**Background**
A components maker with its own production lines and toolroom wants to sell a finished toy under its own name. The product is a radio-controlled battle robot: a humanoid upper body on a wheeled base, with a weapon in each fist. Children from about six years drive it against each other on household floors, ramming and spinning so that the weapons strike. Planned volume is 100,000 sets a year.

**Goals**
- Top speed of at least 2.2 km/h on a hard floor, and turning on the spot.
- Crosses a 2 mm floor strip at full speed without falling over.
- Arms that take many poses and keep them while the robot spins.
- Four weapons in the set (sword, sabre, axe, double axe), each up to 4 g, which a child can change without tools.
- 20 minutes (0.33 h) of play per charge, at 3.7 V and an average of 3.5 W.
- Sound, and a light on the chest.

**Constraints**
- Mass ready to play: 200 g.
- Body, leaving out arms and weapons: at most 120 mm wide, 90 mm deep and 160 mm high.
- It must survive ramming at full speed.
- It works with a bought 2.4 GHz handset, whose paired radio chip goes into the robot. It charges from a 5 V USB lead with a 3.5 x 1.35 mm barrel plug.
- Toy safety to EN 71-1 and EN 62115: no sharp points, no hair drawn into the drive, and a battery reached only with a tool, with no fastener that can get lost.
- Cost of the boxed set at the factory gate: at most US$ 9, including handset and lead.
- The buyer's lines assemble by hand with power screwdrivers, so left and right should share pieces wherever possible.

---

**What the fight asks of the machine**

1. *Loads.* I design for 230 g, because early sums already run above 200 g. Each driven wheel then carries up to 1.13 N. With tyre friction of 1.0, a 60 mm wheel slips at 1.13 N x 0.03 m = 0.034 N m, so a drive that gives 0.04 N m can spin its tyre. A head-on ram at 0.73 m/s brings 0.5 x 0.23 x 0.73² = 0.06 J.

**Fitting two drives into 120 mm**

2. *Two large wheels and two rollers.* Two 60 mm wheels in line on each side would need 120 mm of depth, and 90 is allowed. One wheel a side turns on the spot with little scrubbing, but needs a third support. The centre of mass should lie about 3 mm ahead of the axle, so the robot rests on a 12 mm front roller, 28.5 mm ahead. The rear roller hangs 3 mm clear. If both touched the floor, a step could lift the tyres off it.

3. *Motors staggered.* A size 130 motor needs 28.6 mm from its mounting face to the end of its rear shaft. Only 20.3 mm lies between that face and the robot's middle. Motors end to end would add 16.6 mm to the 108 mm width and break the limit. One motor therefore lies 13.2 mm ahead of the axle and the other 13.2 mm behind. The same gearbox, turned half round, serves both sides.

4. *Three spur stages.* The ratios 8:28, 10:32 and 10:36 give 40.3:1. At 9,300 rpm the wheel turns at 231 rpm, or 2.6 km/h. Two equal stages would need a wheel of 51 teeth, 25.5 mm across at the pitch line. Three keep the largest at 18 mm. The last mesh carries 0.04 N m / 9 mm = 4.4 N on teeth 3.2 mm wide. The gears are acetal, which runs on steel pins with a little grease. The 3 mm steel axle runs in two plain bores of the ABS box, about 5 mm long each. The closed box keeps hair out of the gears, but 1.3 mm of axle lies bare between box and hub.

5. *Cell below, board above.* The cell lies in a pocket under the motors, where its mass is lowest and its door is out of sight. The board lies over the motors, with its top at 46 mm. This stack leaves room for a torso and head within 160 mm.

**Arms that hold still without motors**

6. *Set by hand.* Powered arms would need more motors, gears, driver channels and wires through moving joints. The US$ 9 aim rules that out. The spin of the whole robot swings the weapons instead. Shoulder (28° below level to 65° above), swivel (45° each way) and elbow (90°) are set by hand.

7. *Friction from O-rings.* Click detents would hold only fixed steps and wear under blows. A rubber ring squeezed by 20 % holds any angle and slips under a hard knock. The wheels can spin the robot at about 150 rpm (0.73 m/s / 46.3 mm). An arm and weapon of 18.5 g, centred 44 mm out and raised 45°, then pull on the shoulder with 0.011 N m from the spin and 0.006 from weight: 0.017 N m. A 4 g weapon held upright on a stretched arm can bring that to about 0.02. I estimate 0.02 N m from the two shoulder rings, which leaves no margin.

8. *Weapons that click in.* The handle's ribs measure 5.08 mm and the slit fist 5.0 mm. A sprung tongue drops a 0.35 mm barb behind one rib. Screws would fail the tool-free aim. A blow square to forearm and weapon turns the elbow at an estimated 0.02 N m / 45.5 mm = 0.44 N, so I size the handles for 0.5 N. Even if the whole moment of such a blow on the tip reached the sabre handle's thinnest core of 3.6 mm, it would see 0.5 N x 85 mm / 4.6 mm³ = 9.2 MPa, well below polypropylene's yield of about 30.

**A light shell that takes ramming**

9. *ABS shells of about 1.2 mm.* Heavier walls would put the mass further over. The cover's panel and tail, which take the rams, and the plinth under the torso get 0.15 mm extra. Four cover bosses nest 1 mm deep in the chassis, so that the shear of a blow does not fall on the screws. Ribs in chassis and cover back each gearbox lid against a knock on the wheel.

**Power and wires**

10. *One cell of 3.7 V and 400 mAh.* It holds 1.48 Wh, or 25 minutes at 3.5 W. The driver chops each motor at 0.67 A. With speaker, radio and lamp the total is 2 x 0.67 + 0.23 + 0.04 = 1.6 A, or 1.9 with all tolerances, against 2 A for cell and plugs.

11. *Leads.* Motor leads rise beside the board into its plugs. Speaker and lamp leads pass through the hollow waist, with 60 mm of slack so that the upper body can lie beside the chassis. No wire enters an arm. Cell, motors, speaker and lamp have different plug series, so none mates where it does harm. Plugging in the charging lead switches the robot off.

**Making**

- ABS, acetal, PP, PC and TPE pieces: injection moulded. 100,000 sets a year pay for the moulds. Most walls lean 0.5 to 1°, and edges where core and cavity shut on each other generally lean 4°.
- Six arm mouldings serve both arms. Wheel, gearbox and gears also serve both sides.
- Wheel: two slides form the tyre's groove.
- Axle: cut from wire, knurled under gear and wheel, nickel plated.
- Cell pad: die-cut foam. Board: two-layer FR4.
- Bought: motors, cell, speaker, lamp, switch, connectors, O-rings, ISO 2338 pins, handset and lead. There are 35 equal 2.2 x 6.5 tapping screws and one special door screw.

**Assembly and service**

1. Press pinions on the motors and output gears on the axles. Stretch the tyres on.
2. Load each gearbox, close it with the lid and motor, then press the wheel on while an anvil backs the axle.
3. Fit rollers, drives and board to the chassis.
4. Close the arms round their rings and the head round the eyes. Trap both in the torso with speaker, badge and lamp.
5. Screw the torso to the cover, plug all leads into the board, lower the cover and screw it from below.
6. Plug in the cell, hook in the door and drive its screw.

For a new cell, only the door opens. Its screw has a relieved shank and stays in the door. Four screws from below free the upper body.

**Check against the brief**

- Speed: 2.6 km/h by calculation, against 2.2. Met if the motor holds 9,300 rpm under load. Turning on the spot: met, since each wheel has its own motor and runs both ways.
- 2 mm strip: the lowest fixed point, under the front roller's keeper, is 3.6 mm up. Stability is to be tested. I expect a 3 mm edge at full speed to throw it over, as the figure is tall and its base short. The tipping at 2 mm has to be worked out before release; if it falls, the front roller must be larger or further ahead.
- Arms hold in a spin: to be tested, with up to about 0.02 N m against an estimated 0.02. This is a weak spot: thicker shoulder rings or a slower spin must give a margin. Swivel and elbow are not worked out yet.
- Weapons: four, of an estimated 2 to 4 g each against 4 allowed, changed by hand. The heaviest needs a sum from its volume. The push and pull forces are to be tested. With an arm against its stop, or under a slanting blow, the joints may not slip in time, and a hard knock can bend a handle. The stress of such a knock is still to be calculated, and the cores thickened if they yield.
- Play time: 25 minutes by calculation, against 20. To be tested on aged cells.
- Power: about 2.7 W driving and 3.6 W with the speaker at its peak. The 3.5 W average is to be tested.
- Sound and light: met, with a speaker in the back and a lamp in the chest badge.
- Mass: missed. The estimate is about 230 g: base 55, motors and gearboxes 51, wheels 19, electrics 23, torso and head 35, arms and weapons 33, screws and pins 13. Question to the buyer, to be answered before release: is 230 g acceptable? To save 30 g, base, torso, head, arms and weapons (123 g together) would have to lose about a quarter of their weight, at the expense of the walls that take the ramming.
- Size: 108 mm over the hubs, 78 mm from panel to switch knob, 142 mm to the crest, against 120, 90 and 160. Met.
- Ramming: to be tested, once the stress of a 0.06 J ram in panel, bosses and axles is known.
- Handset and charging plug: met, with the paired radio chip on the board and a 5 V socket for the 3.5 x 1.35 mm plug.
- EN 71-1 and EN 62115: to be tested. Blade points are rounded to 0.7 mm, and so are the spur on the sabre's guard and the outer corners of the axe's loop, which would otherwise end in sharp corners of 42° and 83°. The gears are enclosed, and the door needs a screwdriver. If hair winds on the bare axle, a collar must cover it.
- Cost: not costed, so US$ 9 isn't shown; quotes are needed before release. Hand-set arms, two motors and shared mouldings serve it.
- Shared pieces: met for arms and drives.

design.py (build123d, millimetres) builds the pieces and their assembly, and ends with product, the parts list, where each made piece names the folder of its shop programs. Part 1 of 3:

FILE: design.py
"""Radio-controlled battle robot: two geared wheel drives in a drum base, a fixed torso and head, and two
three-jointed arms that are set by hand and strike as it spins. It faces -y; its left is +x."""

from functools import cache
from math import acos, atan2, cos, degrees, dist, hypot, pi, radians, sin, tan

from build123d import *


# Mouldings and their screws, TAPPING 2.2x6.5
DRAFT, SLIM = 1, 0.6
SHUT_OFF = 4  # the lean of a window's edges, where cavity and core shut on each other
WALL, THIN = 1.2, 1.1
CORNER_R, ROOT_R, RECESS_R = 0.6, 0.4, 0.3  # inside corners: between walls, at the roots of ribs and bosses, and round a piece that lies there
PILOT, CLEAR, BOSS, WELL, WELL_OUT = 1.7, 2.4, 4.6, 4.7, 7
SEAT, NEST, PILOT_DEPTH, LEAD_IN = 1.5, 1, 6.5, 0.3
PIN, PIN_TIGHT, PIN_SEAT, PIN_FREE = 2, 1.94, 2.05, 2.2  # ISO 2338 pins
PIN_OVER = 0.5  # ISO 2338 lets a pin of 12 to 50 be so much longer

# Wheels
WHEEL_D, WHEEL_W, WHEEL_X = 60, 10, 42
AXLE_Z = WHEEL_D / 2
RIM_R, FLANGE_R, INNER_FLANGE, TYRE_W, TYRE_STRETCH = 28.5, 29.3, 1.1, 8.6, 0.6
DISH_R, DISH, HUB_R, HUB_TOP, HUB_FOOT = 18, 1.2, 4, 12, -2.5
TREAD_RIBS, TREAD_DEPTH, SPOKES = 96, 0.6, 6
AXLE, AXLE_L, AXLE_X, AXLE_TIGHT, AXLE_FREE = 3, 33, 16.8, 2.96, 3.2

# Gearbox, greased: its X is the robot's y, its Y is up, its Z runs out along the axle
MODULE, PRESSURE_ANGLE, SHIFT, BACKLASH, GEAR_BORE = 0.5, 20, 0.25, 0.06, 2.12
STAGES = [(8, 28), (10, 32), (10, 36)]
MOTOR_AT, FIRST_GEAR_ANGLE = (13.2, 0), 102
LID_X, CASE_X, CASE_DEPTH, BEARING_D, BEARING_L = 20.3, 21.7, 13.5, 6, 3
BOX_SIZE, BOX_MIDDLE, BOX_R, BOX_WALL = (34, 35), (5, 5.5), 3.5, 1
BOX_BOTTOM, BOX_TOP = (AXLE_Z + BOX_MIDDLE[1] + side * BOX_SIZE[1] / 2 for side in (-1, 1))
BOX_SCREWS = [(-8.8, -8.8), (-8.8, 19.8), (18.8, 19.8)]
PINION_X, PINION_W = 22.2, 4
FIRST_X, FIRST_W, FIRST_L = 22.2, 2.2, 5.8  # wheels that pass each other lie 1 apart, 0.6 with their end play used up
SECOND_X, SECOND_W, SECOND_L = 25.4, 2.4, 6.8
OUTPUT_X, OUTPUT_TEETH_Z, OUTPUT_W, OUTPUT_L = 22.5, 6.3, 3.2, 10.7
OUTPUT_HUB, OUTPUT_WEB_R, OUTPUT_RECESS = 5.4, 6.8, 0.8
DIMPLE_AT, DIMPLE_D, DIMPLE_DEPTH = 4, 2.4, 0.5  # keeps a gate's stub under a gear's face
GEAR_PIN_X, GEAR_PIN_L, END_PLAY, SPACER = (20.4, 22.2), 12, 0.2, 4
FOOT_AT, FOOT_W, FOOT_OUT = (-6.5, -5), 8, 6
CAN_D, CAN_FLATS, CAN_L, REAR_BOSS, SHAFT_L, SHAFT_OUT, TAG = 20, 15, 25, (9, 2.3), 38, 9.4, (5.3, 5.5)  # motor size 130
CAN_EDGE, SLEEVE_L, SLEEVE_LAND = 0.6, 11, 2.8

# Chassis
FLOOR_Z, RIM_Z, TUB_X, TUB_Y, TUB_R = 6, 46, 37.5, 32, 8
NOSE = [(20, -36.8), (23.8, -31.8), (23.8, -20)]
TAIL_X, TAIL_Y = 19, 35
BASE_SCREWS = [(x, y) for x in (-29, 29) for y in (-27.5, 27.5)]
COLUMN_Y, COLUMN_CORE = 28.5, 15
POCKET, CELL, CELL_Y, PAD, PAD_R = (42, 29, 9), (38, 20, 8), -3, (34, 26, 1.5), 3
DOOR_X, DOOR_W, TOE, TOE_W, DOOR_SWING = (-26, 29), 32, 2.5, 8, 25
NAIL_NOTCH, NAIL_NOTCH_Y = (1.5, 6), 8
DOOR_SCREW_X, DOOR_SCREW_L, DOOR_HOLE, RELIEF_D, RELIEF_L = 25.5, 9.5, 1.9, 1.6, 3.3
CELL_SOCKET, CELL_PLUG_OUT, BAY_AT, LEAD_HOLE_AT = (11, 4.6, 6), 3, (-9, 11.4), (-16, 11.6)

# Rollers before and behind the axle. The front one reaches the floor, so that the robot stands level
ROLLER_D, ROLLER_W = 12, 3
ROLLER_WEB, STUB_D, STUB_END = (2, 4.2, 2), 2.2, 3.8  # the web: from, to and thickness
TROUGH_END = STUB_END + 0.8  # room for the gate's vestige on the stub, with the end play used up
FRONT_ROLLER_Y, REAR_ROLLER_Y, REAR_LIFT = -28.5, 26.5, 3  # the lift keeps the tyres down on a step
KEEPER, KEEPER_SCREW_X, KEEPER_SLOT = [(4, -8), (11, -2.6), (11, 2.6), (6, 3.6)], 8, 3.8
KEEPER_L = 21  # short of its recess, so that the gate's vestige stands free

# Base cover: the fender's profile (y, z) at FENDER_X, and how far it swells forward towards the panel
FENDER = [(-33.8, 20), (-33.3, 45), (-24.5, 58.5), (-11, 63.8), (11, 63.8), (24.5, 58), (33.2, 46)]
FENDER_X, FENDER_EDGE_X, FENDER_BEVEL, FENDER_SWELL = 45.5, 49, 0.8, 4
APRON, APRON_BEVEL = [(24, 21.1), (45, 25.5), (47.8, 27), (49.5, 30.5)], (2.4, 0.6)
PANEL_Z, PANEL_X, PANEL_ROOT_X, PANEL_Y, PANEL_KNEE, PANEL_TOP = 8, 19, 24, -40.6, 47, (-32.5, 65.3)
CHANNEL_W, CHANNEL_Y, CHANNEL_RIBS, CHANNEL_RIB_D = 7.6, -38.8, (26.3, 36.3), 3.4
LOUVRE_X, LOUVRE_START, LOUVRE_STEP, LOUVRES = 13.5, (-35.4, 53.5), (2.3, 3.1), 4
WAIST_Z, WAIST_X, WAIST_SCREWS, SPIGOT, SPIGOT_L = 66, 24, (-19, 14.5), (8, 5), 3
PLINTH = [(26, 20), (26, -16), (19, -24.5)]
CHEEK = [(21.3, -37.9), (23.5, -37.9), (27.3, -32.3), (25.1, -32.3)]
ARCH_WALL, AXLE_RIB = 1.6, 1.9  # at the level of the waist
UPRIGHT_MORE = 0.15  # on the walls of panel, tail and plinth, which take the ramming

# Torso. A block is its outline (x, z) on the parting plane, and its facets, each through three corners.
FLANK = ([(33, 66.6), (47.5, 82), (47.5, 96)],
         [[(47.5, -16, 84), (35, -18, 81), (45, -9, 94)], [(24, -20, 76), (35, -18, 81), (31, -11, 68)],
          [(35, -18, 81), (47.5, -16, 84), (31, -11, 68)], [(47.5, -16, 84), (47.5, 0, 82), (33, 0, 66.6)],
          [(0, -19.3, 70), (9, -19.3, 70), (0, -19.3, 90)]])
CHEST = ([(22, 76), (32, 88), (32, 110)],
         [[(0, -21, 88), (27, -18.8, 92), (25, -14, 108)], [(27, -18.8, 92), (30, -14, 88), (23, -19.5, 77)],
          [(0, -21.5, 86), (9, -21.5, 86), (0, -19, 76)]])
COLLAR = ([(11.5, 90.5), (23.5, 97), (26, 110), (19.5, 116.5), (12.5, 116.5)],
          [[(11.5, -20.8, 95), (23, -19.3, 98), (12, -16, 111)], [(12, -16, 111), (24.5, -16.2, 108), (13, -10, 116.5)],
           [(23, -19.3, 98), (24.5, -16.2, 108), (26, -12, 109)], [(24.5, -16.2, 108), (19.5, -10, 116.5), (26, -4, 110.5)]])
ABDOMEN = ([(20, 66.4), (24, 71), (24, 91)],
           [[(0, -25, 80), (9, -25, 80), (0, -23.5, 67)], [(0, -25, 80), (9, -25, 80), (0, -24.4, 82.3)],
            [(0, -24.4, 82.3), (9, -24.4, 82.3), (0, -20.6, 88.5)], [(20, -24.4, 82), (19, -23.5, 67), (23.6, -21, 82)],
            [(22.5, -22, 82), (22.3, -21, 72), (23.7, -19, 82)], [(19.2, -23.3, 67.3), (22.3, -21, 72), (21.5, -19.5, 68.3)]])
ARMOUR = ([(28.5, 88.5), (45, 88.5), (49.7, 101), (48.7, 108.5), (43, 118), (31, 118), (26, 110), (26.5, 93)],
          [[(27, -19.8, 93), (45.5, -18.6, 93), (28.5, -16, 108.5)], [(28.5, -16, 108.5), (48, -15, 108.5), (31, -6.5, 118)],
           [(27, -19.8, 93), (45.5, -18.6, 93), (29, -14.5, 88.5)], [(28.5, -16, 108.5), (31, -6.5, 118), (26, -9, 109)]])
ARMOUR_CAP = ([(30.5, 113), (42, 113), (39.5, 121), (32, 121)], [[(31, -7, 117), (41, -7, 117), (32, -3.5, 121)]])
BACK_PACK = ([(17, 71), (24.5, 80), (24.5, 97), (16, 107.5)], [[(0, -22, 80), (9, -22, 80), (0, -22, 90)]])
SOLE_HOLLOW = ([(21, WAIST_Z), (21, 75)], [[(0, -15, 70), (9, -15, 70), (0, -15, 75)]])  # cores the sole out to one wall
SEAM, SEAM_W, SEAM_DEPTH = [(28, 108), (33.5, 108), (34.7, 106.5), (42, 106.5), (43.2, 108), (49.5, 108)], 0.8, 0.6
FLANK_RIB, FLANK_RIB_H = [(24.8, 77.3), (33, 85), (40.5, 87), (40.5, 87.6), (31.3, 87.6), (24.8, 78.3)], 0.5
VENT_X, VENT_Z, VENT_PITCH, VENT = 37.5, 113.3, 4, (2.2, 5.5)
GRILLE_W, GRILLE_Z, GRILLE_PITCH, GRILLE_SLOTS, GRILLE_FRAME = 33, 73.3, 2.25, 5, (35, 11.4)
BADGE = [(5.5, 86.3), (10.5, 94.5), (11, 107.5), (9.8, 110)]
BADGE_FACETS = [[(0, -20.8, 103), (5, -20.8, 103), (0, -23, 86)], [(0, -20.8, 103), (5, -20.8, 103), (0, -14.5, 110)],
                [(5.4, -20.8, 103), (4.8, -23, 86), (10.5, -17, 103)]]
BADGE_Y, BADGE_PEGS, PEG, PEG_L, LAMP_Z, LAMP_Y = -12.5, (91.5, 106), 2.5, 2.9, 99, -17.3  # seat and pegs
TORSO_SCREWS = [(s * x, z) for s in (-1, 1) for x, z in ((23.5, 103.5), (29, 77))]
SPEAKER_D, SPEAKER_H, SPEAKER_Y, SPEAKER_Z, CLAMP_X, CLAMP_BOW = 28, 5, 19.7, 89, 18.5, 0.3

# Head
HELMET_R, HELMET_X, HELMET_Z, BROW_Z, CROWN_Z, CROWN_R = 12.7, 11.8, 115, 127, 139, 8
BROW = [(14, 126.2), (10.4, 127), (3.3, 126.6), (2.2, 124.7)]
MASK = ([(4.5, 111.3), (8.5, 114), (10.5, 120), (10.5, 130)],
        [[(0, -11.8, 124), (0, -11, 112), (10, -6.5, 124)], [(0, -10.9, 124), (5, -10.9, 124), (0, -10.1, 112)]])
JAW, JAW_PROUD = [(5, 111), (9, 113.5), (11, 119), (11, 123.2)], 0.8
JAW_WINDOW = [(5.6, 115.5), (7.3, 122.3), (12, 123.2), (12, 126)]
NOSE_GUARD = ([(3.8, 111.8), (3.7, 115.5), (2, 121.6)],
              [[(0, -12.8, 115.5), (3, -12.8, 115.5), (0, -11.5, 121.6)], [(0, -12.8, 115.5), (3, -12.8, 115.5), (0, -11.6, 111.8)]])
FOREHEAD = ([(2, 124.9), (3.1, 126.9), (1.6, 132.5)], [[(0, -13.6, 125), (3, -13.6, 125), (0, -12.7, 132.5)]])
CREST, CREST_FRONT, CREST_BACK = [(3.8, 132), (2.7, 142.3)], [(10.4, 134.5), (8.6, 141.2), (3, 142.3)], [(11.5, 133), (6, 140.5), (0, 142.3)]
EAR_Z, EAR_R, EAR_X, EAR_FIN = 123, 6, 14.3, [(10.6, 124), (13.4, 124), (13, 136.5), (10.6, 136.5)]
EYE = [(3.3, 124.7), (7.3, 122.8), (9.1, 123.2), (9.1, 126.7), (3.7, 126.4)]
NECK, NECK_Z, EYES_Y, HEAD_SCREW_Z = (6, 5), 110, -3, 125

# Arms: X runs out along the limb, Z along the elbow's axis
SHOULDER_X, SHOULDER_Z, SHOULDER_RANGE, SHOULDER_PIN_L = 46, 104, (-28, 65), 26
DISC = [(0, 9.1), (4, 9.1), (8, 8.7), (10.6, 7), (11, 5.5)]
BLOCK_L, BLOCK_HALF, BLOCK_TOP, BLOCK_BOTTOM, BLOCK_PLATE, BLOCK_SCREW, HEEL = 14, 7, 10.5, 9.5, 12, 4.5, 9
PLATE_HALF, PLATE_DRAFT = 5.2, 20
TRUNNION, TRUNNION_END, SHOULDER_RING_Y = 5.2, 6.3, 7.1
JOURNAL, JOURNAL_BORE, JOURNAL_L, JOURNAL_PLAY, FLANGE, FLANGE_L, SWIVEL_RANGE = 8.2, 3, 3.7, 0.25, 11.3, 1.7, 45
SHOULDER_RING, SWIVEL_RING, ELBOW_RING = (5, 1.5), (8, 1), (8, 1.5)  # bore and cord of the O-rings that give the joints their friction
SQUEEZED, GROOVE_W = 0.8, 1.3  # a ring's groove, in cords
ELBOW_X, UPPER_HALF, UPPER_H, UPPER_SCREW, ELBOW_RANGE = 37, 6.2, 7.5, 23, (-20, 70)
LUG_HALF, LUG_R, LUG_H = 1.5, 9.2, 6.4
FORE_HALF, FORE_H, FORE_L, WRIST_SCREW, ELBOW_CAP = 9.3, 11.5, 26, 29, (13, 14)
FORE_PAD, FORE_PAD_H, FORE_SLOTS, CAP_NOTCHES = [(11.5, 10.6), (17, 10.6), (19, 9)], 4.5, (8, 1), 6
FIST, FIST_H, FIST_DRAFT, GRIP_X, GRIP_SLOT, GRIP_LAND = [(32, 8.3), (35, 10.6), (44, 10.6), (51, 7.7)], 9.8, 3, 45.5, 2.6, 2.8
BARB, BARB_ANGLE, TONGUE_L, SLIT_ANGLES, SLIT_DRAFT = 0.35, 50, 7.3, (21, 60), 3
BARB_Z, BARB_LEAD, TONGUE_GAP = 0.85, 40, 0.2  # the end of the barb's crest, its lead-in's angle, and the room over the tongue's tip
POSE = {"left": (60, 15, -6, 47), "right": (-20, 45, -14, 32)}  # shoulder, swivel, elbow, weapon in the fist

# Weapons: Y runs from the fist to the tip
HANDLE, HANDLE_GRIP, HANDLE_PITCH, GUARD_D = 5, 0.08, 2.5, 7
HANDLE_CORES = [4.3, 4.1, 3.8, 3.6, 3.6, 3.6, 3.6, 3.6]  # behind each rib: thickest where the fist bends the handle most
BLADE, BLADE_RIM, RIM_W, SHAFT_D, SHAFT_ROOT, POINT_R = 1.3, 3, 1.3, 4.4, 5.2, 0.7

# Main board and what stands on it
BOARD_X, BOARD_Y, BOARD_T, BOARD_R = 17, (-32.5, 33), 1, 1.5
BOARD_Z = RIM_Z - BOARD_T
SOCKETS = {"left motor": (-12, 13), "right motor": (12, -13), "cell": (-12, 1.5), "speaker": (12, 13), "lamp": (12, 1)}
# Motors, cell, speaker and lamp each have a series of their own, so that no plug mates where it would do harm: the socket's length, width, height and pitch
JST_PH, JST_EH, PICOBLADE, JST_ZH = (5.9, 4.5, 6, 2), (7.5, 3.8, 6, 2.5), (4.25, 3.2, 4.2, 1.25), (4.5, 3.5, 4.5, 1.5)
SERIES, PLUG_GRIP = dict(zip(SOCKETS, (JST_PH, JST_PH, JST_EH, PICOBLADE, JST_ZH))), 2
SWITCH_AT, JACK_AT, AERIAL_AT = (-10, 30.5), (9.5, 28), (-13, -28)

# Handset and charging lead, bought
HANDSET_H, POD_AT, POD_R, STICK_AT, HANDSET_BUTTONS = 24, (33, 12), 18.5, (28.5, 12.5), [(0, 7.5), (-13.5, -3.5), (13.5, -3.5)]
HANDSET_AT, USB_PLUG_AT, BARREL_PLUG_AT, LEAD_D = (75, 115), (-75, 175), (-10, 195), 2.5

FRONT = Plane.XZ
RATIO = STAGES[0][1] / STAGES[0][0] * STAGES[1][1] / STAGES[1][0] * STAGES[2][1] / STAGES[2][0]


def polar(radius, angle, centre=(0, 0)):
    return centre[0] + radius * cos(radians(angle)), centre[1] + radius * sin(radians(angle))


def bearing(start, end):
    return degrees(atan2(end[1] - start[1], end[0] - start[0]))


CENTRES = [MODULE * (small + large) / 2 for small, large in STAGES]  # the bearings' play opens each mesh by 0.1 to 0.2
FIRST_AT = polar(CENTRES[0], FIRST_GEAR_ANGLE, MOTOR_AT)
SPAN = dist(FIRST_AT, (0, 0))
SECOND_AT = polar(CENTRES[2], bearing((0, 0), FIRST_AT) + degrees(acos((SPAN**2 + CENTRES[2] ** 2 - CENTRES[1] ** 2) / (2 * SPAN * CENTRES[2]))))
SQUARE = radians(90 + ELBOW_RANGE[0])
FORK_X = (UPPER_HALF + FORE_HALF * cos(SQUARE)) / sin(SQUARE) + 0.35  # at the parting; from there the fork's wall leans towards the upper arm


# Features that many pieces share


def both(half):
    """An outline from its half at +x."""
    return half + [(-x, y) for x, y in reversed(half) if x]


def both_y(half):
    """An outline from its half at +y."""
    return half + [(x, -y) for x, y in reversed(half) if y]


def paired(facets, by=(-1, 1, 1)):
    """Facets with their mirror images."""
    return facets + [[tuple(s * v for s, v in zip(by, corner)) for corner in corners] for corners in facets]


def level(z):
    return [(0, 0, z), (1, 0, z), (0, 1, z)]


def ahead(y):
    return [(0, y, 0), (1, y, 0), (0, y, 1)]


def facing_out(corners, inside):
    a, b, c = (Vector(corner) for corner in corners)
    normal = (b - a).cross(c - a).normalized()
    return Plane(a, z_dir=normal if normal.dot(a - inside) > 0 else -normal)


def block(plane, outline, facets, wall=0, draft=DRAFT, radius=0):
    """A convex outline drawn off the plane with draft and cut by flat facets. With a wall: the room inside it, its edges rounded by the radius."""
    points = [plane.from_local_coords(point) for point in outline]
    middle = sum(points, Vector()) / len(points)
    sides = [facing_out((a, b, a + plane.z_dir), middle) for a, b in zip(points, points[1:] + points[:1])]
    sides = [Plane(side.origin, z_dir=side.z_dir + plane.z_dir * tan(radians(draft))) for side in sides]
    radius = radius if wall else 0
    solid = Solid.make_box(400, 400, 100, Plane(plane.from_local_coords((-200, -200, -1 if wall else 0)), plane.x_dir, plane.z_dir))
    for face in sides + [facing_out(facet, middle) for facet in facets]:
        face = face.offset(-wall - radius)
        if any((Vector(corner) - face.origin).dot(face.z_dir) > 0.001 for corner in solid.vertices()):
            solid = solid.split(face, Keep.BOTTOM)
    return solid.offset_3d([], radius, kind=Kind.ARC) if radius else solid


def even_block(shape, wall=0, plane=FRONT, radius=0):
    """A block that is the same left and right."""
    return block(plane, both(shape[0]), paired(shape[1]), wall, radius=radius)


PIECE, ROOM = -1, 1


def corners(shape, kind=PIECE):
    """The sharp inside corners of a piece, or the edges of a room that would leave such corners."""
    sides = {}
    for face in shape.faces():
        for edge in face.edges():
            sides.setdefault(edge, []).append((face.normal_at(edge @ 0.5), edge % 0.5))
    turns = {edge: (pair[0][0].get_angle(pair[1][0]), pair[0][0].cross(pair[1][0]).dot(pair[0][1])) for edge, pair in sides.items() if len(pair) == 2}
    return ShapeList(edge for edge, (angle, sense) in turns.items() if angle > 30 and sense * kind > 0)


def new_corners(room, parting):
    """The sharp corners that the last feature left in a room, but for those on the parting plane."""
    new = set(room.edges(Select.NEW))
    return [edge for edge in corners(room.part, ROOM) if edge in new and parting.to_local_coords(edge @ 0.5).Z > 0.1]


def prism(plane, outline, depth, taper=0):
    with BuildPart() as part:
        with BuildSketch(plane):
            Polygon(*outline, align=None)
        extrude(amount=depth, dir=plane.z_dir, taper=taper)
    return part.part


def oblong(x0, x1, y0, y1):
    return [(x0, y0), (x1, y0), (x1, y1), (x0, y1)]


def slab(x0, x1, y0, y1, z0, z1, taper=0):
    """A box that narrows from z0 to z1 by the taper."""
    if z1 > z0:
        return prism(Plane.XY.offset(z0), oblong(x0, x1, y0, y1), z1 - z0, taper)
    return prism(Plane((0, 0, z0), (1, 0, 0), (0, 0, -1)), oblong(x0, x1, -y1, -y0), z0 - z1, taper)


def post(at, way, d, length, draft=SLIM):
    """A round post or hole that widens along its way."""
    plane = Plane(at, z_dir=way)
    if not draft:
        return Solid.make_cylinder(d / 2, length, plane)
    return Solid.make_cone(d / 2, d / 2 + length * tan(radians(draft)), length, plane)


def bore(at, way, d, depth):
    """A straight hole with a lead-in."""
    return post(at, way, d, depth, 0) + post(at, way, d + 2 * LEAD_IN, LEAD_IN, -45)


def pilot(at, way, depth=PILOT_DEPTH):
    """The tapered hole in which a screw cuts its thread."""
    return post(at, way, PILOT + 0.06, depth, -SLIM) + post(at, way, PILOT + 2 * LEAD_IN, LEAD_IN, -45)


def along(at, way, distance):
    return Vector(at) + Vector(way) * distance


def with_bosses(shell, places, way, depths):
    """Pilot holes in a half shell, whose bosses stand past the parting to nest in the other half."""
    with BuildPart() as part:
        add(shell)
        for at, depth in zip(places, depths):
            add(post(at, -Vector(way), BOSS - 0.2, NEST, -SLIM))
            add(pilot(along(at, way, -NEST), way, depth + NEST), mode=Mode.SUBTRACT)
    return part.part


def with_seats(shell, places, way):
    """Screw holes in the feet of a half shell's wells, with sockets for the other half's bosses."""
    with BuildPart() as part:
        add(shell)
        for at in places:
            add([bore(at, way, BOSS, NEST), post(at, way, CLEAR, NEST + SEAT + 0.5, 0)], mode=Mode.SUBTRACT)
    return part.part


def well(at, way, length=30):
    return post(along(at, way, NEST + SEAT), way, WELL, length)


def revolved(profile, axis=Axis.Z, plane=Plane.XZ):
    with BuildPart() as part:
        with BuildSketch(plane):
            Polygon(*profile, align=None)
        revolve(axis=axis)
    return part.part


UP, DOWN, FORWARD, BACK = (0, 0, 1), (0, 0, -1), (0, -1, 0), (0, 1, 0)


# Base cover


def inset(profile, by):
    """An open profile moved towards the axle, with mitred corners."""
    turns = [radians(bearing(a, b) - 90) for a, b in zip(profile, profile[1:])]
    pairs = zip(turns[:1] + turns, turns + turns[-1:])
    return [(y + by * cos((a + b) / 2) / cos((a - b) / 2), z + by * sin((a + b) / 2) / cos((a - b) / 2)) for (y, z), (a, b) in zip(profile, pairs)]


@cache
def drum(wall=0):
    edge = inset(FENDER, FENDER_BEVEL)
    swell = [FENDER_SWELL, FENDER_SWELL, 0, 0, 0, 0]
    facets = []
    for a, b, low, forward in zip(FENDER, FENDER[1:], edge, swell):
        facets.append([(FENDER_X, *a), (FENDER_X, *b), (PANEL_ROOT_X, a[0] - forward, a[1])])
        facets.append([(FENDER_X, *a), (FENDER_X, *b), (FENDER_EDGE_X, *low)])
    return block(Plane.XY, oblong(-55, 55, -39, 38), paired(facets), wall)


@cache
def cover_body(wall=0):
    """Drum, front panel, tail and waist plinth, down to the floor."""
    knee, top = (PANEL_Y, PANEL_KNEE), PANEL_TOP
    foot = PANEL_Y - PANEL_KNEE * tan(radians(DRAFT))
    more = UPRIGHT_MORE if wall else 0
    panel = ([(PANEL_X + 0.3, foot), (PANEL_X + 2.5, foot + 1), (PANEL_ROOT_X, foot + 3.9), (PANEL_ROOT_X + 2, -15)],
             [[(0, *knee), (9, *knee), (0, *top)], level(top[1]), [(PANEL_X, *knee), (16.3, *top), (PANEL_ROOT_X, -28.5, 60.5)]])
    tail = ([(TAIL_X + 0.8, 15), (TAIL_X + 0.8, TAIL_Y + 0.8)], [[(0, TAIL_Y, 55), (9, TAIL_Y, 55), (0, 20, 62)]])
    with BuildPart() as part:
        add(drum(wall))
        for shape in (panel, tail, (PLINTH, [level(WAIST_Z + more)])):
            add(even_block(shape, wall + more, Plane.XY, CORNER_R))
    return part.part


def channel(grown=0):
    half = CHANNEL_W / 2 + grown - 0.4
    return prism(Plane((0, CHANNEL_Y + grown - 0.4, -2), z_dir=UP, x_dir=(1, 0, 0)), both([(half, 0), (half + 0.6, -5)]), 60, -0.7)


def louvre_cut(profile, half):
    return prism(Plane.YZ.offset(-half - 1), profile, 2 * half + 2) & slab(-half, half, -50, 0, LOUVRE_START[1] - 3, 71, -DRAFT)


def fender_line(side, half, depth):
    """The groove along a fender's edge; wider and deeper, the rib behind it."""
    x = side * (FENDER_X - 0.9)
    return slab(x - half, x + half, -40, -13 + half, 31, 70) - drum(depth)


@cache
def cover_skin():
    (y, z), (dy, dz) = LOUVRE_START, LOUVRE_STEP
    stairs = [point for k in range(LOUVRES) for point in ((y + k * dy, z + k * dz + 0.3), (y + k * dy + 0.4, z + (k + 1) * dz - 0.2))]
    lean = tan(radians(DRAFT))
    with BuildPart() as part:
        add(cover_body())
        for side in (-1, 1):
            split(bisect_by=Plane((side * FENDER_EDGE_X, 0, RIM_Z), z_dir=(side, 0, lean)), keep=Keep.BOTTOM)
            add(fender_line(side, 0.35, 0.45), mode=Mode.SUBTRACT)
        add(louvre_cut([(y - 8, z - 0.8), *stairs, (stairs[-1][0] + 0.2, 70), (y - 8, 70)], LOUVRE_X), mode=Mode.SUBTRACT)
        with BuildPart(mode=Mode.SUBTRACT):
            add(channel())
            add([post((-CHANNEL_W, CHANNEL_Y + 0.2, rib), (1, 0, 0), CHANNEL_RIB_D, 2 * CHANNEL_W, 0) for rib in CHANNEL_RIBS], mode=Mode.SUBTRACT)
    return part.part


def on_apron(x, z, behind=0):
    """A point on an apron's face, or behind it."""
    (low_y, low_z), (high_y, high_z) = FENDER[:2]
    swell = FENDER_SWELL * (FENDER_X - x) / (FENDER_X - PANEL_ROOT_X)
    return x, low_y + (high_y - low_y) * (z - low_z) / (high_z - low_z) - swell + behind, z


def before_facets(facets, start=PANEL_ROOT_X + 0.4):
    """What lies in front of the facets, on both aprons."""
    with BuildPart() as part:
        add(slab(start, 55, -45, -TUB_Y + 2, 15, 50))
        add(block(Plane.XY.offset(10), oblong(0, 60, -50, 50), facets), mode=Mode.SUBTRACT)
        mirror(about=Plane.YZ)
    return part.part


def lid_stop(y, root, tip, half=0.8):
    """A rib that backs a gearbox's lid against a blow on the wheel; its tip leads the lid in"""
    face, lean, knee = LID_X - 0.2, abs(tip - root) * tan(radians(SLIM)), tip - 1 if tip > root else tip + 1
    profile = [(face - 5, root), (face + lean, root), (face, knee), (face - 1, tip), (face - 3.5, tip)]
    return prism(FRONT.offset(-y - 1), profile if tip > root else profile[::-1], 2) & slab(0, CASE_X, y - half, y + half, root, tip, SLIM)


def aprons():
    """The aprons are thicker, for the bevel along their lower edge. Behind the outer edge they thicken upward, to lean the mould's shut-off"""
    thick, low, high = APRON_BEVEL[1] + 1, APRON[-1][1], FENDER[1][1]
    behind_edge = [on_apron(FENDER_EDGE_X, low, thick), on_apron(FENDER_EDGE_X, high, thick + 0.6), on_apron(FENDER_EDGE_X - 5, high, thick)]
    return before_facets([[on_apron(*corner, thick) for corner in APRON[:3]], behind_edge], PANEL_ROOT_X - 0.8)


def under_aprons():
    """What is open under the aprons, on both sides of the panel."""
    return prism(FRONT, both([(APRON[0][0] - 0.8, PANEL_Z), *APRON, (60, APRON[-1][1]), (60, -1)]), 50)


def apron_bevels():
    width, depth = APRON_BEVEL
    return before_facets([[on_apron(*a, depth), on_apron(*b, depth), on_apron(*polar(width, bearing(a, b) + 90, a))] for a, b in zip(APRON, APRON[1:])])


def tail_notches():
    """For the switch and the charge socket"""
    return [slab(x - half, x + half, TAIL_Y - 3, TAIL_Y + 2, RIM_Z - 1, RIM_Z + high, SHUT_OFF) for (x, _), half, high in ((SWITCH_AT, 2.8, 4), (JACK_AT, 3.2, 5.6))]


@cache
def make_base_cover():
    (y, z), (dy, dz) = LOUVRE_START, LOUVRE_STEP
    under_louvres = [(y - 8, z - 2.3), (y + 1.4, z - 1.2), (y + 1.4 + LOUVRES * dy, z - 1.2 + LOUVRES * dz), (y + 1.4 + LOUVRES * dy, 70), (y - 8, 70)]
    arch, half = TUB_X - WALL / 2, AXLE_RIB / 2
    # The panel's cheeks run back to the chassis
    cheeks = [prism(Plane((0, 0, RIM_Z + 8), (-1, 0, 0), DOWN), [(side * x, y) for x, y in CHEEK], RIM_Z + 8 - PANEL_Z, 0.5) for side in (-1, 1)]
    with BuildPart() as backing:
        add([aprons(), *cheeks])
        fillet(corners(backing.part).group_by(Axis.Y)[-1], CORNER_R)
    with BuildPart() as room:
        add(cover_body(WALL))
        # The inner wall of each wheel arch stands on the chassis
        add([channel(WALL + 0.4), *for_both_drives(slab(arch - ARCH_WALL / 2, arch + ARCH_WALL / 2, -40, 40, WAIST_Z, RIM_Z, 0.5))], mode=Mode.SUBTRACT)
        fillet(new_corners(room, Plane.XY), CORNER_R)
        # The rib over the axle, by which the robot's weight bears on the gearbox
        add([*for_both_drives(slab(LID_X - 1, arch, -half, half, WAIST_Z, BOX_TOP, SLIM), lid_stop(0, WAIST_Z, BOX_TOP - 3.5, half)),
             *[post((x, y, RIM_Z), UP, BOSS, 20) for x, y in BASE_SCREWS]], mode=Mode.SUBTRACT)
        fillet(new_corners(room, Plane.XY), ROOT_R)
        add([louvre_cut(under_louvres, LOUVRE_X + WALL + UPRIGHT_MORE), backing.part, *[fender_line(side, 0.8, WALL + 0.3) for side in (-1, 1)]], mode=Mode.SUBTRACT)
    with BuildPart() as part:
        add(cover_skin())
        add(room.part, mode=Mode.SUBTRACT)
        # Lower edges: the rim behind, the aprons and the panel in front
        add(slab(-60, 60, -TUB_Y + 2, 40, -1, RIM_Z), mode=Mode.SUBTRACT)
        add([under_aprons(), apron_bevels(), *tail_notches()], mode=Mode.SUBTRACT)
        add([cheek & cover_body(WALL / 2) for cheek in cheeks])
        # The waist
        with Locations((0, 0, WAIST_Z)):
            Box(2 * SPIGOT[0] + 0.3, 2 * SPIGOT[1] + 0.3, 6, mode=Mode.SUBTRACT)
            with Locations(*[(0, y) for y in WAIST_SCREWS]):
                Cylinder(CLEAR / 2, 6, mode=Mode.SUBTRACT)
    # Its four bosses nest in the chassis, which locates it and takes the shear of a blow
    return with_bosses(part.part, [(x, y, RIM_Z) for x, y in BASE_SCREWS], UP, [4.7 if y > 0 else PILOT_DEPTH for _, y in BASE_SCREWS])


# Chassis

RIM = Plane((0, 0, RIM_Z), (-1, 0, 0), DOWN)
POCKET_Z = FLOOR_Z + WALL
ROOF_Z = POCKET_Z + POCKET[2]
BAY_Z = ROOF_Z - CELL[2] + CELL_SOCKET[2] / 2
ROLLERS = {"front": Pos(0, FRONT_ROLLER_Y, FLOOR_Z) * Rot(0, 0, 180), "rear": Pos(0, REAR_ROLLER_Y, FLOOR_Z + REAR_LIFT)}
KEEPER_SCREWS = [(at * Pos(side * KEEPER_SCREW_X, 0, 0)).position for at in ROLLERS.values() for side in (-1, 1)]


def tub(wall=0):
    with BuildPart() as part:
        add(block(RIM, oblong(-TUB_X, TUB_X, -TUB_Y, TUB_Y), [level(FLOOR_Z)], wall))
        fillet(part.edges().filter_by(Axis.X).group_by(Axis.Z)[0], TUB_R - wall)
        if wall:
            fillet(corners(part.part, ROOM), CORNER_R)
        add(block(RIM, both([(TAIL_X, 20), (TAIL_X, TAIL_Y)]), [level(FLOOR_Z)], wall, radius=CORNER_R))
        if not wall:
            fillet(corners(part.part), CORNER_R)
        add(block(RIM, both(NOSE), [level(FLOOR_Z)], wall, radius=CORNER_R))
    return part.part


def cell_pocket(grown=0):
    """The cell's pocket and the door's recess, open below. The door's gate stands free in a nail notch"""
    pocket = slab(-POCKET[0] / 2 - grown, POCKET[0] / 2 + grown, -POCKET[1] / 2 - grown, POCKET[1] / 2 + grown, FLOOR_Z - 1, ROOF_Z + grown, DRAFT)
    (x0, x1), half, (notch_l, notch_w) = DOOR_X, DOOR_W / 2 + 0.2 + grown, NAIL_NOTCH
    with BuildPart() as part:
        add([slab(x0 - grown - 0.2, x1 + grown + 0.2, -half, half, FLOOR_Z - 1, POCKET_Z + grown),
             slab(x1, x1 + notch_l + grown, NAIL_NOTCH_Y - notch_w / 2 - grown, NAIL_NOTCH_Y + notch_w / 2 + grown, FLOOR_Z - 1, POCKET_Z + grown)])
        if not grown:
            fillet(corners(part.part, ROOM), RECESS_R)
        add(pocket if grown else pocket.fillet(CORNER_R, pocket.edges()))
    return part.part


def roller_bays(grown=0):
    """The recesses for the keepers and the hoods over the rollers, open below"""
    r, half, foot = ROLLER_D / 2 + 0.4 + grown, KEEPER_SLOT / 2 + 0.2 + grown, -REAR_LIFT - 1
    with BuildPart() as hood:
        add([post((-half, 0, 0), (1, 0, 0), 2 * r, 2 * half, 0), slab(-half, half, -r - 1, r + 1, foot, 0)])
        add(slab(-half, half, -r - 0.2, r + 0.2, foot, r + 1, DRAFT), mode=Mode.INTERSECT)
    with BuildPart() as part:
        with BuildSketch(Plane.XY.offset(foot)):
            Polygon(*both(KEEPER), align=None)
            offset(amount=0.3 + grown, kind=Kind.INTERSECTION)
        extrude(amount=WALL + grown - foot, dir=UP, taper=DRAFT)
        if not grown:
            fillet(part.edges(), RECESS_R)
        add(hood.part)
    return [at * part.part for at in ROLLERS.values()]


@cache
def chassis_skin():
    # A rib parts the cell from the bay of its connector, which lies on two seats between two stops
    x, y, length = BAY_AT[0], CELL_Y + CELL[1] / 2 + 0.6, CELL_SOCKET[0] + CELL_PLUG_OUT
    with BuildPart() as pocket:
        add(cell_pocket())
        add(slab(x - 1.5, x + length + 5, y, y + WALL, ROOF_Z, ROOF_Z - 4, DRAFT), mode=Mode.SUBTRACT)
        fillet(corners(pocket.part, ROOM).group_by(Axis.Z)[-1], ROOT_R)
    with BuildPart() as part:
        add(tub())
        add([pocket.part, *roller_bays()], mode=Mode.SUBTRACT)
        seat = BAY_Z + CELL_SOCKET[2] / 2
        for at, z in ((-0.8, seat - 1), (2.5, seat), (CELL_SOCKET[0] - 2, seat), (length + 0.8, seat - 1)):
            add(slab(x + at - 0.6, x + at + 0.6, y + WALL / 2, POCKET[1] / 2, ROOF_Z, z, DRAFT))
        add([well((x, y, RIM_Z), DOWN, RIM_Z) for x, y in BASE_SCREWS], mode=Mode.SUBTRACT)
        # The door's screw hangs in a counterbore while the door is shut
        door_screw = (DOOR_SCREW_X, 0, POCKET_Z)
        add([post(door_screw, UP, CLEAR + 0.2, RELIEF_L - WALL, 0), pilot(along(door_screw, UP, RELIEF_L - WALL), UP, DOOR_SCREW_L - RELIEF_L + 0.7)], mode=Mode.SUBTRACT)
        add([pilot(along(at, UP, WALL), UP, 6) for at in KEEPER_SCREWS], mode=Mode.SUBTRACT)
        add([post((0, side * COLUMN_Y, FLOOR_Z + 6), UP, 2.6, COLUMN_CORE, -SLIM) for side in (-1, 1)], mode=Mode.SUBTRACT)
    return part.part


FOOT_SCREW = (LID_X - FOOT_OUT, FOOT_AT[0], AXLE_Z + FOOT_AT[1])


def for_both_drives(*fittings):
    return [fitting.rotate(Axis.Z, turn) for fitting in fittings for turn in (0, 180)]


def cell_housing():
    """The walls of the cell's pocket, with all that stands on them, on a patch of the chassis' floor"""
    # Two cheeks stop the motor's can on each side of its boss. Their web stands 0.6 behind the shaft's end, and bears the board.
    can_end, web, y, half = LID_X - CAN_L, LID_X + SHAFT_OUT - SHAFT_L - 0.4, MOTOR_AT[0], REAR_BOSS[0] / 2 + 0.5
    with BuildPart() as cheeks:
        add([slab(web - 1.7, can_end, y - half - 1.5, y + half + 1.5, FLOOR_Z, AXLE_Z + 2, 0.5), slab(web - 1.7, web + 0.5, y - 2, y + 2, FLOOR_Z, BOARD_Z, 0.5)])
        add(slab(web, can_end + 1, y - half, y + half, FLOOR_Z, BOARD_Z, -0.5), mode=Mode.SUBTRACT)
    top = FLOOR_Z + DOOR_SCREW_L + 0.7 + THIN
    with BuildPart() as part:
        add([slab(DOOR_X[0] - 5, DOOR_X[1] + 5, -DOOR_W / 2 - 6, DOOR_W / 2 + 6, FLOOR_Z - 2, POCKET_Z), cell_pocket(WALL)])
        add(for_both_drives(cheeks.part, post(FOOT_SCREW, DOWN, BOSS, 8), lid_stop(1.7, ROOF_Z, AXLE_Z - BEARING_D / 2 - 1)))
        add([post((DOOR_SCREW_X, 0, top), DOWN, BOSS + 0.2, top - POCKET_Z), slab(POCKET[0] / 2, DOOR_SCREW_X, -0.6, 0.6, POCKET_Z, top - 1, SLIM)])
        fillet(corners(part.part), ROOT_R)
    return part.part


def axle_slots():
    """The slots in which the gearboxes' outer bearings lie"""
    r = BEARING_D / 2 + 0.1
    touch = polar(r, -SHUT_OFF, (0, AXLE_Z))
    mouth = (touch[0] + (RIM_Z + 1 - touch[1]) * tan(radians(SHUT_OFF)), RIM_Z + 1)
    with BuildPart() as part:
        with BuildSketch(Plane.YZ.offset(TUB_X)):
            with BuildLine():
                Polyline(*both([touch, mouth]))
                ThreePointArc((-touch[0], touch[1]), (0, AXLE_Z - r), touch)
            make_face()
        extrude(amount=2.2, both=True)
    return for_both_drives(part.part)


@cache
def make_chassis():
    # For each drive a column for the board, tied to the wall, and two seats under the gearbox
    column = [post((0, COLUMN_Y, BOARD_Z), DOWN, BOSS - 0.2, BOARD_Z - FLOOR_Z), slab(-0.7, 0.7, COLUMN_Y, 40, FLOOR_Z, BOARD_Z - 12, 0.5)]
    seats = [slab(CASE_X + 2.5, TUB_X, y - 0.6, y + 0.6, FLOOR_Z, BOX_BOTTOM, SLIM) for y in (-7, 16)]
    with BuildPart() as room:
        add(tub(WALL))
        add(roller_bays(WALL), mode=Mode.SUBTRACT)
        fillet(corners(room.part, ROOM), CORNER_R)
        add([*for_both_drives(*column, *seats), *[post(along(at, UP, WALL + 6 + THIN), DOWN, BOSS, 7) for at in KEEPER_SCREWS]], mode=Mode.SUBTRACT)
        fillet(corners(room.part, ROOM), ROOT_R)
        add([post((x, y, RIM_Z), DOWN, WELL_OUT, RIM_Z) for x, y in BASE_SCREWS], mode=Mode.SUBTRACT)
        fillet(new_corners(room, RIM), ROOT_R)
        add(cell_housing(), mode=Mode.SUBTRACT)
    with BuildPart() as part:
        add(chassis_skin())
        add(room.part, mode=Mode.SUBTRACT)
        add([*for_both_drives(pilot(FOOT_SCREW, DOWN), pilot((0, COLUMN_Y, BOARD_Z), DOWN, COLUMN_CORE)), *axle_slots()], mode=Mode.SUBTRACT)
        # The window for the door's toe, and the hole that the board's plug on the cell lead passes
        add(slab(DOOR_X[0] - TOE - 0.5, -POCKET[0] / 2 - WALL - 0.2, -TOE_W / 2 - 0.3, TOE_W / 2 + 0.3, POCKET_Z - 0.1, POCKET_Z + WALL + 0.1), mode=Mode.SUBTRACT)
        with Locations((*LEAD_HOLE_AT, ROOF_Z + WALL / 2)):
            Box(JST_EH[0] + 0.3, JST_EH[1] + 0.3, WALL + 0.2, mode=Mode.SUBTRACT)
    return with_seats(part.part, [(x, y, RIM_Z) for x, y in BASE_SCREWS], DOWN)


def make_cell_door():
    with BuildPart() as part:
        with BuildSketch():
            with Locations((sum(DOOR_X) / 2, 0)):
                RectangleRounded(DOOR_X[1] - DOOR_X[0], DOOR_W, 1)
            # The screw cuts its thread through this hole once; then its relieved shank turns free in it, and it can't drop out
            with Locations((DOOR_SCREW_X, 0)):
                Circle(DOOR_HOLE / 2, mode=Mode.SUBTRACT)
        extrude(amount=WALL)
        # The toe hooks over the chassis' floor; two ribs stiffen the door, and locate it in the pocket
        add(slab(DOOR_X[0] - TOE, DOOR_X[0] + 2, -TOE_W / 2, TOE_W / 2, WALL, 2 * WALL, 5))
        for side in (-1, 1):
            y = side * (POCKET[1] / 2 - 0.8)
            add(slab(1 - POCKET[0] / 2, POCKET[0] / 2 - 1, y - 0.55, y + 0.55, WALL, WALL + 0.9, 3))
    return part.part


def make_cell_pad():
    with BuildPart() as part:
        with BuildSketch():
            RectangleRounded(*PAD[:2], PAD_R)
        extrude(amount=PAD[2])
    return part.part


def make_roller():
    """A narrow wheel with a rounded tread, a thinner web and two stubs."""
    r, half, stub, (inner, outer, web) = ROLLER_D / 2, ROLLER_W / 2, STUB_D / 2, ROLLER_WEB
    hub = [(0, STUB_END), (stub - 0.2, STUB_END), (stub, STUB_END - 0.2), (stub, half + 0.2), (inner, half + 0.2), (inner + 0.1, web / 2), (outer - 0.1, web / 2), (outer, half)]
    with BuildPart() as part:
        with BuildSketch(Plane.XZ) as section:
            Polygon(*both_y([*hub, (r, half)]), align=None)
            fillet(section.vertices().group_by(Axis.X)[-1], half - 0.3)
        revolve(axis=Axis.Z)
    return part.part


def keeper_skin():
    with BuildPart() as part:
        add(post((-TROUGH_END - 1, 0, 0), (1, 0, 0), STUB_D + 0.3 + 2 * THIN, 2 * TROUGH_END + 2, 0))
        split(bisect_by=Plane.XY, keep=Keep.BOTTOM)
        add(prism(Plane.XY, both(KEEPER), WALL))
        add(slab(-KEEPER_SLOT / 2, KEEPER_SLOT / 2, -ROLLER_D / 2 - 0.4, ROLLER_D, WALL, -3, -DRAFT), mode=Mode.SUBTRACT)
        with GridLocations(2 * KEEPER_SCREW_X, 0, 2, 1):
            Cylinder(CLEAR / 2, 3 * WALL, mode=Mode.SUBTRACT)
        Box(KEEPER_L, 2 * ROLLER_D, ROLLER_D, mode=Mode.INTERSECT)
    return part.part


def make_roller_keeper():
    with BuildPart() as part:
        add(keeper_skin())
        # The roller's stubs lie in two troughs, which the chassis closes
        with BuildSketch(Plane.YZ):
            with Locations((0, WALL)):
                SlotCenterToCenter(2 * WALL, STUB_D + 0.3, rotation=90)
        extrude(amount=TROUGH_END, both=True, mode=Mode.SUBTRACT)
    return part.part


# Drives


def gear(teeth, shift):
    """Involute teeth, the first on +X."""
    pitch = MODULE * teeth / 2
    base, tip, root = pitch * cos(radians(PRESSURE_ANGLE)), pitch + MODULE * (1 + shift), pitch - MODULE * (1.25 - shift)
    involute = lambda r: tan(acos(base / r)) - acos(base / r)
    thick = MODULE * (pi / 2 + 2 * shift * tan(radians(PRESSURE_ANGLE))) - BACKLASH
    half = lambda r: degrees(thick / 2 / pitch + involute(pitch) - involute(max(r, base)))
    radii = [base + (tip - base) * share for share in (0, 0.4, 1)]
    edges, gap = [], 360 / teeth
    for at in (k * gap for k in range(teeth)):
        rise = [polar(root, at - half(base)), *[polar(r, at - half(r)) for r in radii]]
        fall = [*[polar(r, at + half(r)) for r in radii[::-1]], polar(root, at + half(base))]
        edges += [Edge.make_line(*rise[:2]), Edge.make_three_point_arc(*rise[1:]), Edge.make_line(rise[3], fall[0]),
                  Edge.make_three_point_arc(*fall[:3]), Edge.make_line(*fall[2:]), Edge.make_line(fall[3], polar(root, at + gap - half(base)))]
    return Face(Wire(edges))


def make_pinion():
    with BuildPart() as part:
        extrude(gear(STAGES[0][0], SHIFT), PINION_W, dir=UP)
        add([post((0, 0, 0), UP, PIN_TIGHT, PINION_W, 0), post((0, 0, 0), UP, PIN_TIGHT + 0.3, LEAD_IN, -30)], mode=Mode.SUBTRACT)
    return part.part


def gate_dimple():
    return post((DIMPLE_AT, 0, 0), UP, DIMPLE_D, DIMPLE_DEPTH, -20)


def cluster(wheel, pinion, width, length):
    with BuildPart() as part:
        extrude(gear(wheel, -SHIFT), width, dir=UP)
        extrude(gear(pinion, SHIFT), length, dir=UP)
        add([bore((0, 0, length), DOWN, GEAR_BORE, length), gate_dimple()], mode=Mode.SUBTRACT)
    return part.part


def make_first_gear():
    return cluster(STAGES[0][1], STAGES[1][0], FIRST_W, FIRST_L)


def make_second_gear():
    return cluster(STAGES[1][1], STAGES[2][0], SECOND_W, SECOND_L)


def make_output_gear():
    with BuildPart() as part:
        with BuildSketch(Plane.XY.offset(OUTPUT_TEETH_Z)):
            add(gear(STAGES[2][1], -SHIFT))
        extrude(amount=OUTPUT_W, dir=UP)
        for z in (OUTPUT_TEETH_Z, OUTPUT_TEETH_Z + OUTPUT_W):
            with Locations((0, 0, z)):
                Cylinder(OUTPUT_WEB_R, 2 * OUTPUT_RECESS, mode=Mode.SUBTRACT)
        web = OUTPUT_TEETH_Z + OUTPUT_W / 2
        add([post((0, 0, 0), UP, OUTPUT_HUB - 0.2, web), post((0, 0, OUTPUT_L), DOWN, OUTPUT_HUB - 0.2, OUTPUT_L - web)])
        add(bore((0, 0, 0), UP, AXLE_TIGHT, OUTPUT_L), mode=Mode.SUBTRACT)
    return part.part


def make_axle():
    with BuildPart() as part:
        Cylinder(AXLE / 2, AXLE_L, align=(Align.CENTER, Align.CENTER, Align.MIN))
        chamfer(part.edges().filter_by(GeomType.CIRCLE), LEAD_IN)
    return part.part


def box_plate(depth, wall=0, taper=0):
    with BuildPart() as part:
        with BuildSketch():
            with Locations(BOX_MIDDLE):
                RectangleRounded(BOX_SIZE[0] - 2 * wall, BOX_SIZE[1] - 2 * wall, BOX_R - wall)
        extrude(amount=depth, taper=taper)
    return part.part


def gearbox_case_skin():
    with BuildPart() as part:
        add([box_plate(CASE_DEPTH, taper=SLIM), post((0, 0, CASE_DEPTH), UP, BEARING_D, BEARING_L, 0)])
        # A pad keeps a full wall behind the second pin's hole
        add(post((*SECOND_AT, CASE_DEPTH), UP, SPACER + 2 * PIN_OVER, PIN_OVER, -45))
    return part.part

def make_gearbox_case():
    floor = CASE_DEPTH - THIN
    spacers = [(*at, end + END_PLAY - CASE_X) for at, end in zip((FIRST_AT, SECOND_AT), (FIRST_X + FIRST_L, SECOND_X + SECOND_L))]
    thrust = (0, 0, OUTPUT_X + OUTPUT_L + END_PLAY - CASE_X)
    with BuildPart() as room:
        add(box_plate(floor, BOX_WALL, SLIM))
        add([post((x, y, 0), UP, BOSS, floor) for x, y in BOX_SCREWS], mode=Mode.SUBTRACT)
        fillet([edge for edge in room.edges(Select.NEW) if edge.bounding_box().size.Z > 1], CORNER_R)
        add([post(thrust, UP, BEARING_D, floor, 0), *[post(at, UP, SPACER + 0.2, floor) for at in spacers]], mode=Mode.SUBTRACT)
        fillet(room.edges().group_by(Axis.Z)[-1], BOX_WALL / 2)
    with BuildPart() as part:
        add(gearbox_case_skin())
        add([room.part, *[pilot((x, y, 0), UP, floor) for x, y in BOX_SCREWS]], mode=Mode.SUBTRACT)
        for at, pin in zip(spacers, GEAR_PIN_X):
            add(bore(at, UP, PIN_SEAT, pin + GEAR_PIN_L + PIN_OVER - CASE_X - at[2]), mode=Mode.SUBTRACT)
        add(bore(thrust, UP, AXLE_FREE, 10), mode=Mode.SUBTRACT)
    return part.part


def can(depth, grown=0, taper=0, z=0):
    """The section of a size 130 motor, flats upright, from z backwards."""
    with BuildPart() as part:
        with BuildSketch(Plane((0, 0, z), (1, 0, 0), DOWN)):
            Circle(CAN_D / 2 + grown)
            Rectangle(CAN_FLATS + 2 * grown, 2 * CAN_D, mode=Mode.INTERSECT)
        extrude(amount=depth, taper=taper)
    return part.part


def make_gearbox_lid():
    plate = CASE_X - LID_X
    (x, y), lean, thrust = FOOT_AT, FOOT_OUT * tan(radians(SLIM)), OUTPUT_X - END_PLAY - LID_X
    with BuildPart() as land:
        add(can(SLEEVE_LAND, -0.03))
        fillet(land.edges().group_by(Axis.Z)[-1], ROOT_R)
    with BuildPart() as part:
        # The motor's sleeve, the axle's bearing and the foot stand on the plate, which is trimmed to its outline once their roots are round
        add([box_plate(plate, -1), can(SLEEVE_L, THIN + 0.05, SLIM).moved(Pos(MOTOR_AT)), post((0, 0, 0), DOWN, BEARING_D - 0.2, BEARING_L, 0),
             slab(x - FOOT_W / 2, x + FOOT_W / 2, y - lean, y + SEAT + lean, 0, -FOOT_OUT - 3, SLIM)])
        fillet(corners(part.part), ROOT_R)
        add(box_plate(plate + SLEEVE_L).moved(Pos(0, 0, -SLEEVE_L)), mode=Mode.INTERSECT)
        with Locations(MOTOR_AT):
            # The sleeve guides the motor in, and grips it on a short straight land
            add([land.part, can(SLEEVE_L - SLEEVE_LAND, 0.02, -SLIM, -SLEEVE_LAND)], mode=Mode.SUBTRACT)
            Cylinder(3.1, 10, mode=Mode.SUBTRACT)
        # Four keys locate it in the case
        left, top = BOX_MIDDLE[0] - BOX_SIZE[0] / 2 + BOX_WALL + 0.1, BOX_MIDDLE[1] + BOX_SIZE[1] / 2 - BOX_WALL - 0.1
        right, bottom = 2 * BOX_MIDDLE[0] - left, 2 * BOX_MIDDLE[1] - top
        for corner in (oblong(left, left + 1.1, 2, 12), oblong(right - 1.1, right, -7, 3), oblong(8, 14, top - 1.1, top), oblong(0, 10, bottom, bottom + 1.1)):
            add(prism(Plane.XY.offset(plate), corner, 1.2, 5))
        # The gears' pins lie captive between case and lid; the motor's face shuts the first one's hole
        for at, start, pin in zip((FIRST_AT, SECOND_AT), (FIRST_X, SECOND_X), GEAR_PIN_X):
            z = start - END_PLAY - LID_X
            add(post((*at, z), DOWN, SPACER + 0.2, z - plate))
            add(bore((*at, z), DOWN, PIN_SEAT, z - (pin - LID_X) + 0.1), mode=Mode.SUBTRACT)
        add(post((0, 0, 0), UP, BEARING_D - 0.2, thrust, 0))
        add(bore((0, 0, thrust), DOWN, AXLE_FREE, 10), mode=Mode.SUBTRACT)
        with Locations(*BOX_SCREWS):
            Cylinder(CLEAR / 2, 10, mode=Mode.SUBTRACT)
        # The foot is slotted for its screw
        with BuildSketch(Plane((x, y - 0.5, 0), (1, 0, 0), (0, 1, 0))):
            Polygon(*both([(CLEAR / 2, FOOT_OUT), (CLEAR / 2 + 0.1, FOOT_OUT + 4)]), align=None)
            with Locations((0, FOOT_OUT)):
                Circle(CLEAR / 2)
        extrude(amount=SEAT + 1, dir=(0, 1, 0), mode=Mode.SUBTRACT)
    return part.part


def make_motor():
    with BuildPart() as part:
        add(can(CAN_L))
        fillet(part.edges().group_by(Axis.Z)[-1], CAN_EDGE)
        add([post((0, 0, 0), UP, 6, 1.6, 0), post((0, 0, -CAN_L), DOWN, *REAR_BOSS, 0)])
        with Locations((0, TAG[1], -CAN_L - 1)), GridLocations(2 * TAG[0], 0, 2, 1):
            Box(0.4, 2, 2)
        add(post((0, 0, 2), DOWN, PIN + 0.06, SHAFT_L, 0), mode=Mode.SUBTRACT)
        add(post((0, 0, -3), DOWN, 13.5, 15, 0), mode=Mode.SUBTRACT)
    return part.part


def make_motor_rotor():
    with BuildPart() as part:
        add([post((0, 0, SHAFT_OUT), DOWN, PIN, SHAFT_L, 0), post((0, 0, -3.2), DOWN, 12.8, 14.6, 0)])
    return part.part


def wheel_skin():
    face, dish = WHEEL_W, WHEEL_W - DISH
    front = [(0, dish + 0.5), (HUB_R - 1.5, dish + 0.5), (HUB_R - 1.3, HUB_TOP), (HUB_R - 0.2, HUB_TOP), (HUB_R, dish + 0.6), (HUB_R + 0.6, dish),
             (DISH_R - 1, dish), (DISH_R + 1, face), (FLANGE_R - 0.7, face), (FLANGE_R, face - 0.7)]
    # The tyre lies in a groove between two flanges
    groove = [(FLANGE_R, TYRE_W + 0.1), (RIM_R, TYRE_W), (RIM_R, 0), (FLANGE_R, -0.1), (FLANGE_R, -INNER_FLANGE), (0, -INNER_FLANGE)]
    return revolved(front + groove)


def make_wheel():
    face, dish, bottom = WHEEL_W, WHEEL_W - DISH, AXLE_X + AXLE_L - WHEEL_X
    hollow = [(0, -INNER_FLANGE), (RIM_R - THIN, -INNER_FLANGE), (RIM_R - WALL, face - THIN), (DISH_R + 1.4, face - THIN), (DISH_R - 0.7, dish - THIN), (0, dish - THIN)]
    hub = post((0, 0, HUB_FOOT), UP, 2 * AXLE, dish - THIN - HUB_FOOT, DRAFT)
    with BuildPart() as room:
        with BuildSketch(Plane.XZ) as section:
            Polygon(*hollow, align=None)
            fillet([corner for corner in section.vertices() if corner.X > 0 and corner.Y > 0], CORNER_R)
        revolve(axis=Axis.Z)
        with PolarLocations(0, SPOKES):
            add(slab(2.5, RIM_R, -0.55, 0.55, face, 6, SLIM), mode=Mode.SUBTRACT)
        add(hub, mode=Mode.SUBTRACT)
        fillet(corners(room.part, ROOM).filter_by_position(Axis.Z, 0, face), ROOT_R)
    with BuildPart() as part:
        add(wheel_skin())
        add(room.part, mode=Mode.SUBTRACT)
        add(hub)
        add(bore((0, 0, HUB_FOOT), UP, AXLE_TIGHT, bottom - HUB_FOOT), mode=Mode.SUBTRACT)
    return part.part


def make_tyre():
    r = WHEEL_D / 2
    with BuildPart() as part:
        with BuildSketch():
            Circle(r)
            with PolarLocations(r, TREAD_RIBS, start_angle=180 / TREAD_RIBS):
                Polygon(*both_y([(-TREAD_DEPTH, 0.3), (0.1, 0.55)]), align=None, mode=Mode.SUBTRACT)
        extrude(amount=TYRE_W)
        bead = RIM_R - TYRE_STRETCH  # moulded 2 % under the rim's size; stretched, it stands 0.5 higher than drawn
        add(post((0, 0, 0), UP, 2 * bead - 0.2, TYRE_W, DRAFT), mode=Mode.SUBTRACT)
    return part.part


# Torso

SHOULDER_PLANE = Plane((SHOULDER_X, 0, SHOULDER_Z), (1, 0, 0), FORWARD)


@cache
def trunk(wall=0):
    """What the front and the back have in common."""
    with BuildPart() as part:
        for shape in (COLLAR, ARMOUR, ARMOUR_CAP):
            add(block(FRONT, *shape, wall, radius=CORNER_R))
        mirror(about=Plane.YZ)
        add([even_block(shape, wall, radius=CORNER_R) for shape in (FLANK, CHEST)])
    return part.part


def badge_seat(grown):
    """The recess in the chest."""
    outline = [(x + grown, z + grown * (1 if z > 100 else -1)) for x, z in BADGE[:-1]] + [(BADGE[-2][0] + grown, 113)]
    return prism(FRONT.offset(-BADGE_Y - (WALL if grown > 1 else 0)), both(outline), 15, -DRAFT)


def waist(depth):
    """The flat sole on the base, and the spigot through which the wires pass"""
    with BuildPart() as part:
        add(prism(Plane.XY.offset(WAIST_Z), both([(WAIST_X, 0), (WAIST_X - 0.5, -12), (17, -depth)]), 1.5))
        add(slab(-SPIGOT[0], SPIGOT[0], -SPIGOT[1], SPIGOT[1], WAIST_Z, WAIST_Z - SPIGOT_L, DRAFT).split(FRONT, Keep.TOP))
    return part.part


def in_armour(outlines, depth):
    """What lies within the outlines on both shoulders, down to a depth under the armour's facets."""
    with BuildPart() as part:
        add([prism(FRONT.offset(7), outline, 15) for outline in outlines])
        add(block(FRONT, oblong(20, 60, 80, 130), ARMOUR[1], depth), mode=Mode.SUBTRACT)
        mirror(about=Plane.YZ)
    return part.part


def armour_lines():
    vents = [oblong(x - VENT[0] / 2, x + VENT[0] / 2, VENT_Z - VENT[1] / 2, VENT_Z + VENT[1] / 2) for x in (VENT_X - VENT_PITCH, VENT_X, VENT_X + VENT_PITCH)]
    return [in_armour([SEAM + [(x, z + SEAM_W) for x, z in reversed(SEAM)]], SEAM_DEPTH), in_armour(vents, 0.3)]
